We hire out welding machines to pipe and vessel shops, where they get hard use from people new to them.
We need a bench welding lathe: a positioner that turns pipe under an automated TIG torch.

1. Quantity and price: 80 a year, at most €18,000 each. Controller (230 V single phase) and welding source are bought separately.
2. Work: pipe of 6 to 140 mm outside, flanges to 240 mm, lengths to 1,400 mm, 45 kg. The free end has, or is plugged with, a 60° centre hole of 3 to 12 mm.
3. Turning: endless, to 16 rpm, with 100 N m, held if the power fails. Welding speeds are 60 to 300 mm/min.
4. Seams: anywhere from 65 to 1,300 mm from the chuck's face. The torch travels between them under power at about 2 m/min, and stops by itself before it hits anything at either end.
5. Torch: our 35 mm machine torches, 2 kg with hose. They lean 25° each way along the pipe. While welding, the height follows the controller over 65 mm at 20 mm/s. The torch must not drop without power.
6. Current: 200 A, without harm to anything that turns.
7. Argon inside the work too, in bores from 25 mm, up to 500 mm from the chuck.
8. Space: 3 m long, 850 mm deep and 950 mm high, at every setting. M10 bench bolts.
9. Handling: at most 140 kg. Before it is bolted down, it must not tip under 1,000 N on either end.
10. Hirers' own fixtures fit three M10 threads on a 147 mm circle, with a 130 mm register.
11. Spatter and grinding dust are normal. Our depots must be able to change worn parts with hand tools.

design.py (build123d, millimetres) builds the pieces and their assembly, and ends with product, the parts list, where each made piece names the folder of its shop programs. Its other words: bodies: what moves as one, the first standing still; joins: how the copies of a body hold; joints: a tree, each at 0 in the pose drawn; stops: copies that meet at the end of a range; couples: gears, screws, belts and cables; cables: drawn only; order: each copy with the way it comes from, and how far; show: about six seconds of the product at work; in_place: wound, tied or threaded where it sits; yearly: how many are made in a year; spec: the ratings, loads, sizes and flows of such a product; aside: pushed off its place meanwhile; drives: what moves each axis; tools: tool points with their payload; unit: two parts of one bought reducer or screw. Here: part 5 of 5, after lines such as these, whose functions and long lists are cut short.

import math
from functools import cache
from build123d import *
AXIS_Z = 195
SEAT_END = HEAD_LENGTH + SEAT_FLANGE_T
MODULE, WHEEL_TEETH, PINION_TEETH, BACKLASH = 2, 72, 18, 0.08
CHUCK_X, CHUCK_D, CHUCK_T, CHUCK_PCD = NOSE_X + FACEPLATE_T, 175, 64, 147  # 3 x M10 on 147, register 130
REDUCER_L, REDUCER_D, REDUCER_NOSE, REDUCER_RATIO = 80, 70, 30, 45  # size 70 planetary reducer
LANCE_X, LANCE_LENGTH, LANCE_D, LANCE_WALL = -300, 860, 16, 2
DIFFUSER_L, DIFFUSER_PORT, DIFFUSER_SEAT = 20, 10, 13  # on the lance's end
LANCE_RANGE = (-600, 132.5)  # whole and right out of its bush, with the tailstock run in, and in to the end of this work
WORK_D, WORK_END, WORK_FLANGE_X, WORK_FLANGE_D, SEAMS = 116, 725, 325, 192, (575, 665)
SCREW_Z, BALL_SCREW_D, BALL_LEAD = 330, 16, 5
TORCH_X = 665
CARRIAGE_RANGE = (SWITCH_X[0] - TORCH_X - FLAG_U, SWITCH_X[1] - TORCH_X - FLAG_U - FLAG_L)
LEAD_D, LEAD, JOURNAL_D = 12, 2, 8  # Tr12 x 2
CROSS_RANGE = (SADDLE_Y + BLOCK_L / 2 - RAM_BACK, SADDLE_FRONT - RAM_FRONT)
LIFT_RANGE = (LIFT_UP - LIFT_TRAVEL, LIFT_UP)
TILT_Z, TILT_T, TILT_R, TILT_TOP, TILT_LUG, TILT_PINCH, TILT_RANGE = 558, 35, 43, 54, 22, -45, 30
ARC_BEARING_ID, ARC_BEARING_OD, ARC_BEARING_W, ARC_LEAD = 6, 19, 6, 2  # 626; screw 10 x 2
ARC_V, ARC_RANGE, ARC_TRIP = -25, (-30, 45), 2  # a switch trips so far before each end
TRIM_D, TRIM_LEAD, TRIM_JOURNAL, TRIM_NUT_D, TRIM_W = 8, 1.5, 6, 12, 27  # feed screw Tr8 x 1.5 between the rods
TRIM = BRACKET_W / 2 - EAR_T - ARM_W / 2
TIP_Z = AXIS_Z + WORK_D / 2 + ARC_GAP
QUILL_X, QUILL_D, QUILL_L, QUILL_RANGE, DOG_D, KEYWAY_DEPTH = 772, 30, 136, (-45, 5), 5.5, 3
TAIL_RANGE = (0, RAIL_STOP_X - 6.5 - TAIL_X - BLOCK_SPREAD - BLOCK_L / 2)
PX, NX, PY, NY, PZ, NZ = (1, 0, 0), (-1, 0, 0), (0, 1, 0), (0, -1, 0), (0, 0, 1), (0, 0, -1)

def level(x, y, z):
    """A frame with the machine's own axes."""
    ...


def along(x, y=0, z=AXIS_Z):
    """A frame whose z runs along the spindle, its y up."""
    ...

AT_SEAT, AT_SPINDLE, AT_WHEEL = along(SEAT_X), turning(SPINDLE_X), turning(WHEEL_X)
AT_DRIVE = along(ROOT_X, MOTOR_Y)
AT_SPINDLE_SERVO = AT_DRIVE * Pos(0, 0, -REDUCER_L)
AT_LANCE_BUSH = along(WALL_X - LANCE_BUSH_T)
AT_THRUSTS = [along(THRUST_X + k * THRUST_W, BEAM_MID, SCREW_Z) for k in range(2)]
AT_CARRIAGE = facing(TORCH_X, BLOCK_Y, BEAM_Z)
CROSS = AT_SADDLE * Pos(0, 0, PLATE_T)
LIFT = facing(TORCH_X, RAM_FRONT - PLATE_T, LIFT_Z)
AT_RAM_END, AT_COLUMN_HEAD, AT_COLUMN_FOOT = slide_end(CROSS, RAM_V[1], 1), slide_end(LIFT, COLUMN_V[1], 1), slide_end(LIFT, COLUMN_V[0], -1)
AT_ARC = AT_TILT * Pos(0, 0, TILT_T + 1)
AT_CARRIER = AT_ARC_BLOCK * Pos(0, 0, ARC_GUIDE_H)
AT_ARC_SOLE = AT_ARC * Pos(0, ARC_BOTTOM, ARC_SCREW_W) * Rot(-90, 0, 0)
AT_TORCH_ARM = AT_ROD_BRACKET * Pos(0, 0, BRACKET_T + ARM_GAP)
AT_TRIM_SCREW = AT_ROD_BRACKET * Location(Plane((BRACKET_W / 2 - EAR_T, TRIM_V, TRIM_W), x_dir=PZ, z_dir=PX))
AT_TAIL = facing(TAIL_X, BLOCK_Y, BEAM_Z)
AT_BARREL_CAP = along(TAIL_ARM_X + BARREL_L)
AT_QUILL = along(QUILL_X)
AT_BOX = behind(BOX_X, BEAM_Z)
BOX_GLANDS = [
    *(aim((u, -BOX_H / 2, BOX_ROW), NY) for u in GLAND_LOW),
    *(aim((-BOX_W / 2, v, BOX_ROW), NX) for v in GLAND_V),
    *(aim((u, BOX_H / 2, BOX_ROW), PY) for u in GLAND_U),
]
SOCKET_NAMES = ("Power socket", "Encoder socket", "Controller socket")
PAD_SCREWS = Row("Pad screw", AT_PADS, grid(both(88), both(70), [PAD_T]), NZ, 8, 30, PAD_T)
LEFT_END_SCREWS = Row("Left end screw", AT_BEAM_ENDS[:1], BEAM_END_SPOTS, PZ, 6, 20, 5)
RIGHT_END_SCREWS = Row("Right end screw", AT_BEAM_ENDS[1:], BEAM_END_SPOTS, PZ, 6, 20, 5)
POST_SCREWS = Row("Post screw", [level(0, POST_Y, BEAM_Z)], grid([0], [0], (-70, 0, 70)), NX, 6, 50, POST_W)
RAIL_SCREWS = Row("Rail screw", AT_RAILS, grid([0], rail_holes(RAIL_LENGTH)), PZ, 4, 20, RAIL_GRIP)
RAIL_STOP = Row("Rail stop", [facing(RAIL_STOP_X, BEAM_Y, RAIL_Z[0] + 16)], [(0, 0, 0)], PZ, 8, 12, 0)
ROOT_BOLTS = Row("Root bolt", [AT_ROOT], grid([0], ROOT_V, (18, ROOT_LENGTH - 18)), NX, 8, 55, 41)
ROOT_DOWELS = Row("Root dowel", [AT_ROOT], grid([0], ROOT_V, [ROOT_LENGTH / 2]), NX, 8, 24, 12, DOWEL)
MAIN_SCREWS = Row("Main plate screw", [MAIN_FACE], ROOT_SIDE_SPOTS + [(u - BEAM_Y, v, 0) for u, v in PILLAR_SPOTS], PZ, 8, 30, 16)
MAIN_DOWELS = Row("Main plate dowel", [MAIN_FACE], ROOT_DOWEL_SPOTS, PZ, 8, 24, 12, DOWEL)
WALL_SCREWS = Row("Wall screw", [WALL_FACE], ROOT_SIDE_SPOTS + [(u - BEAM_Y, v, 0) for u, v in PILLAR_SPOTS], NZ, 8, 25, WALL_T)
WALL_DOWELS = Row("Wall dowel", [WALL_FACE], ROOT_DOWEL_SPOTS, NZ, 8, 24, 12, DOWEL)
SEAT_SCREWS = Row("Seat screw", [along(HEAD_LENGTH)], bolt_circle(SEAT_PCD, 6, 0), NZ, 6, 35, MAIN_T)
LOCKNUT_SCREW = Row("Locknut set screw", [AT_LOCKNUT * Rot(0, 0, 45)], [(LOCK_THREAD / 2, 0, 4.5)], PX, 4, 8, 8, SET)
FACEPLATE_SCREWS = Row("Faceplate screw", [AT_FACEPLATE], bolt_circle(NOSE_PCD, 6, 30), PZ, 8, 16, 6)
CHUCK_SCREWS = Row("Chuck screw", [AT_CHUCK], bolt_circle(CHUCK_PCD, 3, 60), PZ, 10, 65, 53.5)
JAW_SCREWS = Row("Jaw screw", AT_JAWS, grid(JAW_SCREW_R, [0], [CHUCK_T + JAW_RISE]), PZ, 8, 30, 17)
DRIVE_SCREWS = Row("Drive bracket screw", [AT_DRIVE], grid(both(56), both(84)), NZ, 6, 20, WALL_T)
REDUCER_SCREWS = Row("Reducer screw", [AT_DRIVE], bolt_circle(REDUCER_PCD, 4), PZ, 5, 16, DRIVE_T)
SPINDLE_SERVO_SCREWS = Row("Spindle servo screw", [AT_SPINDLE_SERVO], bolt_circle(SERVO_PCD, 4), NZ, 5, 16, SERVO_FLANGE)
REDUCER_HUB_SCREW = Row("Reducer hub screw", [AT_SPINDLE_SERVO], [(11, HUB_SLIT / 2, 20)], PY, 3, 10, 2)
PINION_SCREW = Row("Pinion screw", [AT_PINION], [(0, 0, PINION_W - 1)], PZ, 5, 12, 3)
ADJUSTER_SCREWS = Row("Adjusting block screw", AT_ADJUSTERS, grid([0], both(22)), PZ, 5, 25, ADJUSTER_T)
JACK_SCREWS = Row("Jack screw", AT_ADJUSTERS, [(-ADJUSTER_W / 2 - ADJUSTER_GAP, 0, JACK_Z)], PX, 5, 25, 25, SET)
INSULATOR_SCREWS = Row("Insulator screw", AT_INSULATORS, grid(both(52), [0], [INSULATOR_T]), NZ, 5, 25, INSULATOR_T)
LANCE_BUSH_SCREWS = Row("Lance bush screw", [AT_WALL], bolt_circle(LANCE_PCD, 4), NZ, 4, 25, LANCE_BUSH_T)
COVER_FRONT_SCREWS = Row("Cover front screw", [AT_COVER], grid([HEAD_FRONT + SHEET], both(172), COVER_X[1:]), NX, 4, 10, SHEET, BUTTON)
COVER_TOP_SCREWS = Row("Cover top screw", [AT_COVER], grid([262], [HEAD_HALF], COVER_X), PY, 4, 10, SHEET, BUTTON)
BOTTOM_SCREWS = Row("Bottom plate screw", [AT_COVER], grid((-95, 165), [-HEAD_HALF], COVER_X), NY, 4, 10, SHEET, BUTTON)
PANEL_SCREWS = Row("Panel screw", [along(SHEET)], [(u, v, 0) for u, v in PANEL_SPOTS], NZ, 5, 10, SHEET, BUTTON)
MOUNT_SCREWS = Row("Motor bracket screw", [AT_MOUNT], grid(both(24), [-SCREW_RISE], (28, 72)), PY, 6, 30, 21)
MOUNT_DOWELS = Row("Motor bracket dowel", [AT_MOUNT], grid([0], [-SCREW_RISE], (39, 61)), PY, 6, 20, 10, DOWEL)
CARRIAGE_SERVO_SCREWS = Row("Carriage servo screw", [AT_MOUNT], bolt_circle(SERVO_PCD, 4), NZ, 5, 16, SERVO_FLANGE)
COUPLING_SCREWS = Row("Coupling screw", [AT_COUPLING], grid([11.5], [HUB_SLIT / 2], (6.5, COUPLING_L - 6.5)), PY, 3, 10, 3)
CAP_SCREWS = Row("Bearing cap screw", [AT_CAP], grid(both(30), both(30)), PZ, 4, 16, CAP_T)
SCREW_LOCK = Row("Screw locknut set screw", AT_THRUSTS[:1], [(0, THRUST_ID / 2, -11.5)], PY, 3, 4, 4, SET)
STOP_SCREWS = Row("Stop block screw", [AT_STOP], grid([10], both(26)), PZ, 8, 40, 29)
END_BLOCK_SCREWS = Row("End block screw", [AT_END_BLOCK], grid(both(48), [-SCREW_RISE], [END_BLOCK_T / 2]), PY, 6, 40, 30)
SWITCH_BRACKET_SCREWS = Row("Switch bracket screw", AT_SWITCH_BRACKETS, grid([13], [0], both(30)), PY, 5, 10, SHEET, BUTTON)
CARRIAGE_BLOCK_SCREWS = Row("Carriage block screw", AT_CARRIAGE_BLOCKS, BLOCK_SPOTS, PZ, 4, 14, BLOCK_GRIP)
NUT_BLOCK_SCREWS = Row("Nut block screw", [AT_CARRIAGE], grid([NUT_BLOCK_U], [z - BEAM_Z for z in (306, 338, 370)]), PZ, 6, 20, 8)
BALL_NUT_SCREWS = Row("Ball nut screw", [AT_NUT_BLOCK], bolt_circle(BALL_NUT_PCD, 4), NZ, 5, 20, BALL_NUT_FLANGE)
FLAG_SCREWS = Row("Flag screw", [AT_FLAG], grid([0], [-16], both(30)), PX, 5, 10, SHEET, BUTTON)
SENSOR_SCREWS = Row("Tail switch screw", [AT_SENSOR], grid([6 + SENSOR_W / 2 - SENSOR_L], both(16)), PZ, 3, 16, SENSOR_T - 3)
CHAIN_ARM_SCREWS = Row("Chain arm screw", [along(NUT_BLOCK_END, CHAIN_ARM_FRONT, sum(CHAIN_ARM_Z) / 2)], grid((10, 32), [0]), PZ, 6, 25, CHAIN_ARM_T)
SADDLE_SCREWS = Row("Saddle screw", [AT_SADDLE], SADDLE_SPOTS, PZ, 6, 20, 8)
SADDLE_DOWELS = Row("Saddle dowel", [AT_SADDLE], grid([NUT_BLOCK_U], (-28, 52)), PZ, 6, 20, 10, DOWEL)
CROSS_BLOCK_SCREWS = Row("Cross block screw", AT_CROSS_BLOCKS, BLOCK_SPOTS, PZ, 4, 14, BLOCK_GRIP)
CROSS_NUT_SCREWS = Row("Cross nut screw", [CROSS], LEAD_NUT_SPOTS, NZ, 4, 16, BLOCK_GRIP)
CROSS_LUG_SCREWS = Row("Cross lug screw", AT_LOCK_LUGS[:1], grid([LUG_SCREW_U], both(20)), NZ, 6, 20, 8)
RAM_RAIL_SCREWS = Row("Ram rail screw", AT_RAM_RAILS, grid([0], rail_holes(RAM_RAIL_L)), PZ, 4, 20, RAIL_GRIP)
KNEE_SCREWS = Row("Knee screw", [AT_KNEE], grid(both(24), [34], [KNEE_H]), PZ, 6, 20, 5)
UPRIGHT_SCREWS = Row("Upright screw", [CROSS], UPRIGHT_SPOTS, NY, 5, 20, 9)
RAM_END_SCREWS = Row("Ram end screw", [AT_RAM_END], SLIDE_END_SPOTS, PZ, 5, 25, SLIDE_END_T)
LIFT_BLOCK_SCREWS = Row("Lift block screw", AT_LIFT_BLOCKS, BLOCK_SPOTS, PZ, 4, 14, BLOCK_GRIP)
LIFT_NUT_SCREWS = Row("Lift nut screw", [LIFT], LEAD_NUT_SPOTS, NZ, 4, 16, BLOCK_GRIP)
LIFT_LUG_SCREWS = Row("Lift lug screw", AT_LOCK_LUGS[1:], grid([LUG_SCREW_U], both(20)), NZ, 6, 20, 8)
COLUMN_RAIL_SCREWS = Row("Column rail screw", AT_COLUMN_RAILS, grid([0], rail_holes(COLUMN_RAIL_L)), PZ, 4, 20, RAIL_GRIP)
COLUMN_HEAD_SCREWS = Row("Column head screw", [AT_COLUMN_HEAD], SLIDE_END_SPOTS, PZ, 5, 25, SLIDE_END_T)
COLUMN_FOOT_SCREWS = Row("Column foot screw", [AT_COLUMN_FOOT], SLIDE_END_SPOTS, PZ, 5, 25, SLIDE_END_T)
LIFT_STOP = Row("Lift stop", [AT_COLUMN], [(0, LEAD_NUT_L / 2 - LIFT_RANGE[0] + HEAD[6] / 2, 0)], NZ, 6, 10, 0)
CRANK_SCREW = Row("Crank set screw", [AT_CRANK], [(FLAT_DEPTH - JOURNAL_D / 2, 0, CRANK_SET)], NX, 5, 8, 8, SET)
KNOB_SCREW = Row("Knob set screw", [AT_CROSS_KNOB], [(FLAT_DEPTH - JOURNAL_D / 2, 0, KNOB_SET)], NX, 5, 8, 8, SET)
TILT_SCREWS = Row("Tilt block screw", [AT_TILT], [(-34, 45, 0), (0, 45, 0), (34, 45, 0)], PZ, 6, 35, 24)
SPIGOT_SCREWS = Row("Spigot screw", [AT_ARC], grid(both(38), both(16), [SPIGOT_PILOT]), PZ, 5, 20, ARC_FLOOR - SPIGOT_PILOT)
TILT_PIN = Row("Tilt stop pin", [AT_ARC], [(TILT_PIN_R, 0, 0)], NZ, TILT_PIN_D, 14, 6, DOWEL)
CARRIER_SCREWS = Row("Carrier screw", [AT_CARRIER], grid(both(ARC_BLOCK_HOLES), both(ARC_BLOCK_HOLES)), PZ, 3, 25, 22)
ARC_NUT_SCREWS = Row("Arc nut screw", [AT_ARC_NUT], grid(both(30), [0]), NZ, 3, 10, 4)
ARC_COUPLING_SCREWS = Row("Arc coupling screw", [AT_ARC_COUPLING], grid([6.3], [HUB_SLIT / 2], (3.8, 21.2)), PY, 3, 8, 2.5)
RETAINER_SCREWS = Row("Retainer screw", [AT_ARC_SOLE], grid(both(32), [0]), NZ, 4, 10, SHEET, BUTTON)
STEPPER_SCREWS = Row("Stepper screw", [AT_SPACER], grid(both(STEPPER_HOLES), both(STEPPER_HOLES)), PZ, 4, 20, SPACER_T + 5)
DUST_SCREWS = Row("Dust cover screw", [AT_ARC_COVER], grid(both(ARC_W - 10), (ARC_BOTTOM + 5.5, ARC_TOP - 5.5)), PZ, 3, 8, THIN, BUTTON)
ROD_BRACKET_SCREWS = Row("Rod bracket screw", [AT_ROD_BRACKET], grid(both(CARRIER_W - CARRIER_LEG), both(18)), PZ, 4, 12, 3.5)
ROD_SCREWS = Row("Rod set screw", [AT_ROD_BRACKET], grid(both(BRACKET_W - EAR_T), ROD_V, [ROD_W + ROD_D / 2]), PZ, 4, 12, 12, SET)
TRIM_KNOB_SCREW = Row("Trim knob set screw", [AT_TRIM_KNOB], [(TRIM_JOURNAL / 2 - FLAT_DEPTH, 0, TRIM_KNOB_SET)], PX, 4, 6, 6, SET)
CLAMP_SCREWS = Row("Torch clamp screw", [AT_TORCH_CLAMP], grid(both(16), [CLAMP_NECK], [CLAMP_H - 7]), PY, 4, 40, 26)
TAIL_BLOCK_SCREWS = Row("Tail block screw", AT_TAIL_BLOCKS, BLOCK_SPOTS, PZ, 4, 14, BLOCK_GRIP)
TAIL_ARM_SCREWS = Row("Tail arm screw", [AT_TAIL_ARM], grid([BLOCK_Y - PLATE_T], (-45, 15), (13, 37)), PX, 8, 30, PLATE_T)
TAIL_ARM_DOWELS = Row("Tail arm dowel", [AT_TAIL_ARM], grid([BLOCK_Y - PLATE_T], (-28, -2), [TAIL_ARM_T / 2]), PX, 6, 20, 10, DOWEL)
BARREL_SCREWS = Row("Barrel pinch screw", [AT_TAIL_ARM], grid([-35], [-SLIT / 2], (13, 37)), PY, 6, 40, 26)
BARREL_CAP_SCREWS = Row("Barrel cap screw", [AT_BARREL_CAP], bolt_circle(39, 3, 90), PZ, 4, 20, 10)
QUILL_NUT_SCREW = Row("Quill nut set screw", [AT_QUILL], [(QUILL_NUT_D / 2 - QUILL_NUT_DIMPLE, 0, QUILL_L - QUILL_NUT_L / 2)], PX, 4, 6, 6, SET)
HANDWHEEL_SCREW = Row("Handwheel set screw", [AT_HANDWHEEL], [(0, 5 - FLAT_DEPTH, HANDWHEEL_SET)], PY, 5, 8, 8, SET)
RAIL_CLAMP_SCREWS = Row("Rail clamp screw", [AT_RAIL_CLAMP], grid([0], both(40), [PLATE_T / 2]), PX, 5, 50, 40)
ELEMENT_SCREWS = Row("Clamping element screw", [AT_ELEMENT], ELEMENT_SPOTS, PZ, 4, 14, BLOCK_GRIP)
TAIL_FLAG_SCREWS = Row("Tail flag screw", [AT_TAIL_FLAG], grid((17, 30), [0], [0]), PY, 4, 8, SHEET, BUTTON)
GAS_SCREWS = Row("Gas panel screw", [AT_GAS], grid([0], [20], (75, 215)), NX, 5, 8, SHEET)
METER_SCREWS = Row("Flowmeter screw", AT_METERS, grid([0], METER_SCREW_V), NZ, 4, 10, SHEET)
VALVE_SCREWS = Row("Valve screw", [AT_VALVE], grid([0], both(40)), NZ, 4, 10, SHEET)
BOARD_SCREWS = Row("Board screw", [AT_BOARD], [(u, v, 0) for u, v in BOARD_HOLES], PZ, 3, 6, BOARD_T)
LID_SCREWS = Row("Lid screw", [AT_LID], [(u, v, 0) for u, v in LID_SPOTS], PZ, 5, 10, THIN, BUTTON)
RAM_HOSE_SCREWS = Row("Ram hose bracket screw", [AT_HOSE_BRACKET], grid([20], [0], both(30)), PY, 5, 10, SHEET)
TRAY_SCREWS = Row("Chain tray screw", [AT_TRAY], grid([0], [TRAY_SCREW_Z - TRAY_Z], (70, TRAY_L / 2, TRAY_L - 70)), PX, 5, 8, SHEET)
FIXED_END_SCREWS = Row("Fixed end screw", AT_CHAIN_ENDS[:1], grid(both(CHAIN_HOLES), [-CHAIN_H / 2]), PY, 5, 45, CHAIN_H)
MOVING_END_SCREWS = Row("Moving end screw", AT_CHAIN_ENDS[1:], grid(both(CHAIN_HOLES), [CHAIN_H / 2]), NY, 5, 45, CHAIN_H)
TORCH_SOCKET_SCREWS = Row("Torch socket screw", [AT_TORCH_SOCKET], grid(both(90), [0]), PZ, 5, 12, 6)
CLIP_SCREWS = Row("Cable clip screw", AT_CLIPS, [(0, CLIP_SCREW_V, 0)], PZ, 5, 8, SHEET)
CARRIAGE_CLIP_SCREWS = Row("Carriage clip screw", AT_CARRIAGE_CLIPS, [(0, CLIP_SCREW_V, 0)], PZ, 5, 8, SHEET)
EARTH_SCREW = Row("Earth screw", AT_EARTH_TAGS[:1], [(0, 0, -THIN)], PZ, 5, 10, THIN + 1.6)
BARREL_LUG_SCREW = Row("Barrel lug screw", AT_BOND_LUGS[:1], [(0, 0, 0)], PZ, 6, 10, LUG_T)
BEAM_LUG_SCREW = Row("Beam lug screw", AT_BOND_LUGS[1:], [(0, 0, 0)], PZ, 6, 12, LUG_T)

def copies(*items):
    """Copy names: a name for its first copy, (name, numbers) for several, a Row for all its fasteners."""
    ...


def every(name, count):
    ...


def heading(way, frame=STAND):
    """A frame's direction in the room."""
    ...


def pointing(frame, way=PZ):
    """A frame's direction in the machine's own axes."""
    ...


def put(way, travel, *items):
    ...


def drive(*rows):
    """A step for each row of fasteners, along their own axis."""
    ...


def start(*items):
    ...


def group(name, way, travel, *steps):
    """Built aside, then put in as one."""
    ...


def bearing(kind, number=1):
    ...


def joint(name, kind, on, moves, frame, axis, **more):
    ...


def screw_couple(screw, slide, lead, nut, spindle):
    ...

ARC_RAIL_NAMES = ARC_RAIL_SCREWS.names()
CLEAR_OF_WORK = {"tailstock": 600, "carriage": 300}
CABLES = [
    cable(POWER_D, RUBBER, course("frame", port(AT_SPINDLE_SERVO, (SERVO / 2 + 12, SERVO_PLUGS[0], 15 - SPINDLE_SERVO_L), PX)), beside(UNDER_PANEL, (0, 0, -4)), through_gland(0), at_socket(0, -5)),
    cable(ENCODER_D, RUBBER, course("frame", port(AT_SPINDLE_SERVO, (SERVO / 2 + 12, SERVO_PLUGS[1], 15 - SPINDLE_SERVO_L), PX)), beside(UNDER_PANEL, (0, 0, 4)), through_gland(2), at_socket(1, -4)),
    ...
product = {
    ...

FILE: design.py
    "joints": [
        joint("spindle", "hinge", "frame", "spindle", along(SEAT_END), PX),
        joint("pinion", "hinge", "frame", "pinion", AT_DRIVE, PX),
        joint("spindle rotor", "hinge", "frame", "spindle rotor", AT_SPINDLE_SERVO, PX),
        # carriage and tailstock share the rails: the carriage's switch stops it short of the tailstock, wherever that is clamped
        joint("carriage", "slide", "frame", "carriage", AT_CARRIAGE, PX, range=CARRIAGE_RANGE, after={"tailstock": TAIL_RANGE[1], "arc": ARC_RANGE[1]}),
        joint("ball screw", "hinge", "frame", "ball screw", AT_THRUSTS[0], PX),
        joint("cross", "slide", "carriage", "ram", CROSS, PY, range=CROSS_RANGE, holds_by=["Lock lever-1", "Ram-1"]),
        joint("cross screw", "hinge", "ram", "cross screw", AT_RAM_END, PY),
        joint("lift", "slide", "ram", "column", LIFT, PZ, range=LIFT_RANGE, after=CLEAR_OF_WORK, holds_by=["Lock lever-2", "Column-1"]),
        joint("lift screw", "hinge", "column", "lift screw", AT_COLUMN_HEAD, PZ),
        joint("tilt", "hinge", "column", "arc slide", AT_ARC, PY, range=[-TILT_RANGE, TILT_RANGE], holds_by=["Tilt block-1", "Tilt spigot-1"]),
        joint("arc", "slide", "arc slide", "arc carrier", AT_CARRIER, PZ, range=ARC_RANGE, after=CLEAR_OF_WORK),
        joint("arc screw", "hinge", "arc slide", "arc screw", AT_ARC_SOLE, PZ),
        joint("trim", "slide", "arc carrier", "torch", AT_TORCH_ARM, PX, range=[-TRIM, TRIM], holds_by=["Thumb screw-1", "Trim rod-1"]),
        joint("trim screw", "hinge", "arc carrier", "trim screw", AT_TRIM_SCREW, PX),
        # without this work the tailstock goes on toward the chuck until it meets the carriage
        joint("tailstock", "slide", "frame", "tailstock", AT_TAIL, PX, range=TAIL_RANGE, holds_by=["Rail lever-1", "Beam rail-2"]),
        joint("quill", "slide", "tailstock", "quill", AT_QUILL, PX, range=QUILL_RANGE, after={"tailstock": 100}, holds_by=["Lock lever-3", "Quill-1"]),
        joint("quill screw", "hinge", "tailstock", "quill screw", AT_BARREL_CAP, PX),
        joint("centre", "hinge", "quill", "centre", AT_QUILL, PX),
        joint("lance", "slide", "frame", "lance", AT_LANCE_BUSH, PX, range=LANCE_RANGE, comes_out=True, holds_by=["Lance thumb screw-1", "Purge lance-1"]),
    ],
    "stops": [
        {"joint": name, "at": at, "between": copies(*pair)}
        for name, span, pairs in (
            ("cross", CROSS_RANGE, (("Slide end", "Cross block"), ("Upright", "Saddle"))),
            ("lift", LIFT_RANGE, ((LIFT_STOP, "Lift nut"), (("Slide end", 3), "Lift block"))),
            ("tilt", (-TILT_RANGE, TILT_RANGE), [(TILT_PIN, "Tilt block")] * 2),
            ("trim", (-TRIM, TRIM), [("Torch arm", "Rod bracket")] * 2),
            ("tailstock", TAIL_RANGE, (("Centre tip", "Work"), (("Tail block", 3), RAIL_STOP))),
            ("quill", QUILL_RANGE, (("Quill", "Quill guide screw"), ("Live centre", "Quill screw"))),
        )
        for at, pair in zip(span, pairs)
    ],
    "couples": [
        {"follows": "pinion", "drive": "spindle", "ratio": -WHEEL_TEETH / PINION_TEETH, "between": ["Pinion-1", "Wheel-1"]},
        {"follows": "spindle rotor", "drive": "pinion", "ratio": REDUCER_RATIO, "between": ["Reducer input-1", "Reducer output-1"], "unit": True},
        # the bought screws are drawn plain, at their major diameter
        screw_couple("ball screw", "carriage", -BALL_LEAD, "Ball nut", "Ball screw"),
        screw_couple("cross screw", "cross", LEAD, "Cross nut", "Cross screw"),
        screw_couple("lift screw", "lift", LEAD, "Lift nut", "Lift screw"),
        screw_couple("arc screw", "arc", -ARC_LEAD, "Arc nut", "Arc screw"),
        screw_couple("trim screw", "trim", -TRIM_LEAD, "Trim nut", "Trim screw"),
        screw_couple("quill screw", "quill", LEAD, "Quill nut", "Quill screw"),  # left-hand: clockwise feeds the centre into the work
    ],
    "drives": [
        # 0.64 N m x 180 x 0.9; the amplifier limits the peak to 50 N m at the reducer, which bears 64; 16 rpm.
        # The pinion then loads its shaft with 2960 N (1480 rated), of 3200. The brake holds 0.64 N m x 180 without power.
        {"joint": "spindle", "by": ["Spindle servo-1", "Spindle servo shaft-1"], "rated": 100, "peak": 200, "speed": 96, "brake": True},
        # 1.27 N m on a lead of 5 at 0.9, and twice that at the peak, before the lower limit locked into the amplifier, which is to be measured; 2,000 mm/min
        {"joint": "carriage", "by": ["Carriage servo-1", "Carriage servo shaft-1"], "rated": 1400, "peak": 2800, "speed": 33},
        # 0.4 N m left at 600 rpm, on a lead of 2 at 0.3; the screw locks itself, so the torch stays up without power
        {"joint": "arc", "by": ["Stepper-1", "Stepper shaft-1"], "rated": 200, "peak": 370, "speed": 20},
    ],
    "tools": [
        {"on": "Electrode-1", "at": list(level(TORCH_X, 0, TIP_Z).position), "payload_kg": 2},
        {"on": "Chuck-1", "at": list(along(CHUCK_X + CHUCK_T).position), "payload_kg": 45},
    ],
    "cables": CABLES,
    "order": [
        start(every("Foot", 2)), put(NX, 30, "Outrigger"), put(PZ, 30, every("Beam pad", 2)), put(NX, 25, "Tube cap"),
        put(PZ, 50, "Beam"), *drive(PAD_SCREWS),
        put(NX, 30, "Beam end"), put(PX, 30, ("Beam end", 2)), *drive(LEFT_END_SCREWS, RIGHT_END_SCREWS),
        put(NX, 50, "Post"), *drive(POST_SCREWS),
        # headstock
        *drive(ROOT_DOWELS), put(NY, 40, "Root block"), *drive(ROOT_BOLTS, MAIN_DOWELS),
        put(PX, 30, "Main plate"), put(NX, 30, every("Pillar", 2)), *drive(MAIN_SCREWS),
        # the spindle's cartridge is built at the press, a sleeve backing the front cone, and is screwed in from inside
        *group("cartridge", PX, 130, start("Bearing seat"), put(NX, 40, "Spindle bearing cup"), put(PX, 40, ("Spindle bearing cup", 2), ("Spindle bearing cone", 2)),
               put(PX, 15, ("Shaft seal", 2)), put(PX, 140, "Spindle"), put(NX, 100, "Cone spacer"), put(NX, 75, "Spindle bearing cone"),
               put(NX, 55, "Shaft seal"), put(NX, 55, "Spindle spacer")),
        *drive(SEAT_SCREWS), put(pointing(AT_SPINDLE, PX), 20, "Spindle key"), put(NX, 45, "Wheel"), put(NX, 25, "Collector"),
        put(NX, 25, "Spindle locknut"), *drive(LOCKNUT_SCREW, WALL_DOWELS),
        *group("spindle drive", NX, 70, start("Inner wall"), *group("lance bush", NX, 25, start("Lance bush"), put(NZ, 15, "Lance insert")),
               put(PX, 20, "Drive bracket"), *drive(LANCE_BUSH_SCREWS, DRIVE_SCREWS),
               put(NX, 60, "Reducer", "Reducer input", "Reducer output"), *drive(REDUCER_SCREWS),
               put(PX, 35, "Pinion"), put(PX, 10, "Pinion washer"), *drive(PINION_SCREW),
               put(NX, 45, "Spindle servo", "Spindle servo shaft"), *drive(SPINDLE_SERVO_SCREWS), put(PZ, 45, REDUCER_HUB_SCREW),
               put(PX, 20, every("Adjusting block", 2)), *drive(ADJUSTER_SCREWS, JACK_SCREWS),
               put(NX, 25, every("Insulator", 3)), *drive(INSULATOR_SCREWS), put(PX, 50, every("Brush holder", 2)), put(PX, 100, "Return stud"),
               put(PX, 45, every("Brush spring", 2)), put(PX, 60, every("Brush", 2), every("Pigtail terminal", 2)),
               put(NX, 15, every("Brush lug", 2)), put(NX, 15, every("Brush nut", 2)), put(NX, 60, "Stud lug"), put(NX, 60, ("Stud lug", 2)), put(NX, 60, "Return nut")),
        *drive(WALL_SCREWS), put(NX, 20, every("Panel post", 4)),
        put(PX, 20, "Faceplate"), *drive(FACEPLATE_SCREWS), put(PX, 20, "Chuck", every("Master jaw", 3), every("Chuck jaw", 3)), *drive(CHUCK_SCREWS, JAW_SCREWS),
        put(NX, 145, "Rear panel"), *drive(PANEL_SCREWS), put(NX, 35, ("Return nut", 2)), put(NX, 25, "Return washer"), put(NX, 25, ("Return nut", 3)),
        *group("lance", NX, 740, start("Purge lance"), put(PX, 20, "Lance nipple"), put(PX, 20, ("Purge lance", 2)), put(PX, 20, "Diffuser")), put(NZ, 20, "Lance thumb screw"), put(NX, 30, "Lance fitting"),
        put(NY, 470, "Cover"), *drive(COVER_FRONT_SCREWS, COVER_TOP_SCREWS), put(NZ, 20, "Bottom plate"), *drive(BOTTOM_SCREWS),
        # the work is chucked on the finished machine, with the torch raised and the tailstock run back; it is put in here
        put(PX, 330, "Work"),
        # rails and carriage drive
        put(NY, 25, every("Beam rail", 2)), *drive(RAIL_SCREWS), *group("stop", NY, 25, start("Stop block"), put(PX, 20, "Buffer")), *drive(STOP_SCREWS),
        put(PX, 1400, ("Carriage block", (1, 2))), put(PX, 1330, ("Carriage block", (3, 4))), put(PX, 1240, every("Tail block", 2)), put(PX, 1170, ("Tail block", 3)), *drive(RAIL_STOP),
        put(PZ, 20, "Motor bracket"), *drive(MOUNT_DOWELS, MOUNT_SCREWS),
        put(PX, 35, *bearing("Thrust")), put(PX, 25, *bearing("Thrust", 2)), put(PX, 20, "Bearing cap"), *drive(CAP_SCREWS),
        *group("ball screw", PX, 90, start("Ball screw", "Ball nut"), put(PX, 1220, "Nut block"), *drive(BALL_NUT_SCREWS)),
        put(NX, 110, "Screw locknut"), *drive(SCREW_LOCK), put(PX, 20, *bearing("Floating")), put(NY, 15, "Bearing clip"),
        *group("carriage servo", NX, 75, start("Carriage servo", "Carriage servo shaft"), put(PX, 25, "Carriage coupling")), *drive(CARRIAGE_SERVO_SCREWS, COUPLING_SCREWS),
        *group("end block", PX, 50, start("End block"), put(NX, 20, "Buffer post"), put(NX, 20, ("Buffer", 2))), *drive(END_BLOCK_SCREWS),
        *group("tail frame", NY, 45, start("Tail arm"), *drive(TAIL_ARM_DOWELS), put(PY, 20, "Tail plate"), *drive(TAIL_ARM_SCREWS), put(NX, 20, "Tail arm cap"),
               put(NX, 25, ("Buffer", 3)), put(PY, 20, "Tail flag"), *drive(TAIL_FLAG_SCREWS)),
        *drive(TAIL_BLOCK_SCREWS),
        *group("carriage plate", NY, 30, start("Carriage plate"), put(PY, 20, "Tail switch"), *drive(SENSOR_SCREWS)),
        *drive(CARRIAGE_BLOCK_SCREWS, NUT_BLOCK_SCREWS), put(PY, 20, "Limit flag"), *drive(FLAG_SCREWS), put(PX, 20, "Chain arm"), *drive(CHAIN_ARM_SCREWS),
        put(NX, 15, ("Cable clip", (5, 6))), *drive(CARRIAGE_CLIP_SCREWS),
        put(PZ, 20, every("Switch bracket", 2)), *drive(SWITCH_BRACKET_SCREWS),
        put(PZ, 55, every("Limit switch", 2)), put(PZ, 35, every("Switch nut", 2)), put(NZ, 25, ("Switch nut", (3, 4))),
        # cross slide and hand slide
        *drive(SADDLE_DOWELS),
        *group("saddle", PZ, 25, start("Saddle"), put(PZ, 20, every("Cross block", 2), "Cross nut", "Lock lug"), *drive(CROSS_BLOCK_SCREWS, CROSS_NUT_SCREWS, CROSS_LUG_SCREWS)),
        *drive(SADDLE_SCREWS),
        *group("ram", NY, 220, start("Ram"), put(NZ, 20, every("Ram rail", 2), "Knee"), *drive(RAM_RAIL_SCREWS, KNEE_SCREWS), put(NY, 20, "Upright"), *drive(UPRIGHT_SCREWS),
               put(NY, 20, every("Lift block", 2), "Lift nut", ("Lock lug", 2)), *drive(LIFT_BLOCK_SCREWS, LIFT_NUT_SCREWS, LIFT_LUG_SCREWS)),
        put(PY, 170, "Cross screw"),
        *group("ram end", PY, 45, start("Slide end"), put(NY, 15, "Slide bush"), put(PY, 15, ("Slide bush", 2))), *drive(RAM_END_SCREWS),
        put(PY, 30, "Cross knob"), *drive(KNOB_SCREW), put(NX, 35, "Lock lever"),
        *group("column", PZ, 140, start("Column"), put(PY, 20, every("Column rail", 2)), *drive(COLUMN_RAIL_SCREWS)),
        *drive(LIFT_STOP), put(PZ, 350, "Lift screw"),
        *group("column head", PZ, 55, start(("Slide end", 2)), put(NZ, 15, ("Slide bush", 3)), put(PZ, 15, ("Slide bush", 4))), *drive(COLUMN_HEAD_SCREWS),
        *group("column foot", NZ, 20, start(("Slide end", 3)), put(PZ, 15, ("Slide bush", 5))), *drive(COLUMN_FOOT_SCREWS),
        put(PZ, 40, "Crank"), *drive(CRANK_SCREW), put(PX, 35, ("Lock lever", 2)),
        # tilt, arc slide and torch
        *group("tilt", NY, 25, start("Tilt block"), put(PY, 45, "Tilt spigot")), *drive(TILT_SCREWS), put(NX, 20, "Tilt spacer"), put(NX, 75, "Tilt lever"),
        *group("arc housing", NY, 25, start("Arc housing"), *drive(TILT_PIN), put(NZ, 15, *bearing("Arc")), put(NZ, 15, "Bearing retainer"), *drive(RETAINER_SCREWS)),
        *drive(SPIGOT_SCREWS), put(NY, 60, "Arc rail", "Arc block"),
        {"put": ARC_RAIL_NAMES[:1] + ARC_RAIL_NAMES[3:], "from": heading(NY), "travel": 60},
        {"put": ARC_RAIL_NAMES[1:3], "from": heading(NY), "travel": 60, "aside": {"Arc block-1": [0, 0, ARC_RANGE[1]]}},
        *group("arc carrier", NY, 50, start("Arc carrier"), put(NZ, 30, "Arc nut"), *drive(ARC_NUT_SCREWS)), *drive(CARRIER_SCREWS),
        put(PZ, 170, "Arc screw"), put(NZ, 15, "Arc screw nut"), put(PZ, 15, "Motor spacer"),
        *group("stepper", PZ, 45, start("Stepper", "Stepper shaft"), put(NZ, 20, "Arc coupling"), put(NY, 20, (ARC_COUPLING_SCREWS.name, 2))),
        *drive(STEPPER_SCREWS), put(NY, 45, ARC_COUPLING_SCREWS.name),
        put(PX, 35, ("Limit switch", (3, 4))), put(PX, 30, ("Switch nut", (5, 6))), put(NY, 15, "Dust cover"), *drive(DUST_SCREWS),
        put(NY, 20, "Rod bracket"), *drive(ROD_BRACKET_SCREWS),

        *group("torch holder", NY, 40, start("Torch arm"), put(NX, 40, "Trim nut"), put(NY, 20, "Torch clamp"), *drive(CLAMP_SCREWS), put(PX, 40, "Torch knob")),
        put(NX, 125, every("Trim rod", 2)), *drive(ROD_SCREWS), put(NX, 135, "Trim screw"), put(PX, 25, "Trim knob"), *drive(TRIM_KNOB_SCREW), put(PZ, 45, "Thumb screw"),
        put(PZ, 310, "Torch", "Gas lens", "Collet", "Gas nozzle", "Electrode", "Back cap"),
        # tailstock
        put(NY, 45, "Clamping element", "Rail lever"), put(NY, 25, "Rail clamp"), *drive(RAIL_CLAMP_SCREWS, ELEMENT_SCREWS),
        *group("barrel", PX, 125, start("Barrel"),
               *group("quill", NX, 140, start("Quill"), put(PX, 35, "Quill nut"), *drive(QUILL_NUT_SCREW),
                      *group("centre", NX, 75, start("Live centre", "Centre point"), put(NX, 20, "Tip insulator"), put(NX, 20, "Centre tip"))),
               put(NZ, 25, "Quill guide screw"), put(PX, 215, "Quill screw"), put(PX, 45, "Barrel cap"), *drive(BARREL_CAP_SCREWS),
               put(PX, 30, "Handwheel"), *drive(HANDWHEEL_SCREW), put(PZ, 35, ("Lock lever", 3))),
        *drive(BARREL_SCREWS), put(PZ, 15, "Bonding lug"), put(NZ, 15, ("Bonding lug", 2)), *drive(BARREL_LUG_SCREW, BEAM_LUG_SCREW),
        # gas and electrics
        *group("gas panel", NX, 20, start("Gas panel"), put(NY, 25, "Flowmeter", "Flowmeter knob"), put(NY, 25, ("Flowmeter", 2), ("Flowmeter knob", 2)),
               put(NY, 25, "Gas valve", "Purge button"), *drive(METER_SCREWS, VALVE_SCREWS)),
        *drive(GAS_SCREWS), put(PZ, 110, "Tie block"),
        *group("junction box", PY, 20, start("Junction box"), put(NY, 15, every("Board standoff", 4)),
               *[step for k, at in enumerate(BOX_GLANDS, 1) for step in (put(pointing(AT_BOX * at), 20, ("Gland", k)), put(pointing(AT_BOX * at, NZ), 15, ("Gland nut", k)))],
               put(NX, 20, *SOCKET_NAMES), put(PX, 15, every("Socket nut", 3))),
        put(PY, 75, every("Lid post", 4)), put(PY, 65, "Earth tag"), put(PY, 65, "Earth washer"), *drive(EARTH_SCREW), put(PY, 60, "Junction board"), *drive(BOARD_SCREWS),
        *group("lid", PY, 20, start("Junction lid"), put(PY, 15, "Lid earth stud"), put(NY, 15, ("Earth tag", 2)), put(NY, 15, ("Earth washer", 2)), put(NY, 15, "Lid earth nut"),
               put(NY, 15, "Lid gasket")),
        *drive(LID_SCREWS), put(PY, 15, every("Cable clip", 4)), *drive(CLIP_SCREWS),
        put(PZ, 20, "Hose bracket"), put(PY, 20, "Torch socket"), *drive(RAM_HOSE_SCREWS, TORCH_SOCKET_SCREWS),
        *group("chain tray", PY, 20, start("Chain tray"), put(PZ, 40, "Chain end"), *drive(FIXED_END_SCREWS), put(NZ, 15, every("Fixed end nut", 2))),
        *drive(TRAY_SCREWS), put(NZ, 20, ("Chain end", 2)), *drive(MOVING_END_SCREWS),
        put(NY, 30, "Grommet"), put(PX, 30, "Torch plug"), {"put": copies("Cable tie", "Flowmeter tie"), "in_place": "tied"},
    ],
    "show": [
        {"move": {"spindle": 360}, "seconds": 1.8, "steady": True},  # weld the end seam
        {"move": {"arc": 40, "lift": 30}, "seconds": 0.6},
        {"move": {"carriage": -300, "tilt": 15}, "seconds": 0.9},
        {"move": {"carriage": SEAMS[0] - TORCH_X, "tilt": 0}, "seconds": 0.6},
        {"move": {"arc": 0, "lift": 0}, "seconds": 0.6},
        {"move": {"spindle": 720}, "seconds": 1.8, "steady": True},  # weld the middle seam
        {"move": {"arc": 45, "quill": QUILL_RANGE[1]}, "seconds": 0.5},
        {"move": {"tailstock": 750, "carriage": 650, "cross": -40}, "seconds": 1.2},  # stand off for unloading
    ],
    "spec": {
        "grams": 126000,
        "loads": [{"on": "Chuck-1", "newtons": 450, "way": [0, 0, -1]}, {"on": "Live centre-1", "newtons": 500, "way": heading(PX)}],
        "flows": [{"of": "argon", "bar": 0.5, "in": heading((LANCE_X - 16, 0, AXIS_Z)), "out": heading((LANCE_X + LANCE_LENGTH + DIFFUSER_PORT, 0, AXIS_Z + 6)), "bore": 4}],
        "mates": [["Faceplate-1", "PCD 147"]],
    },
}
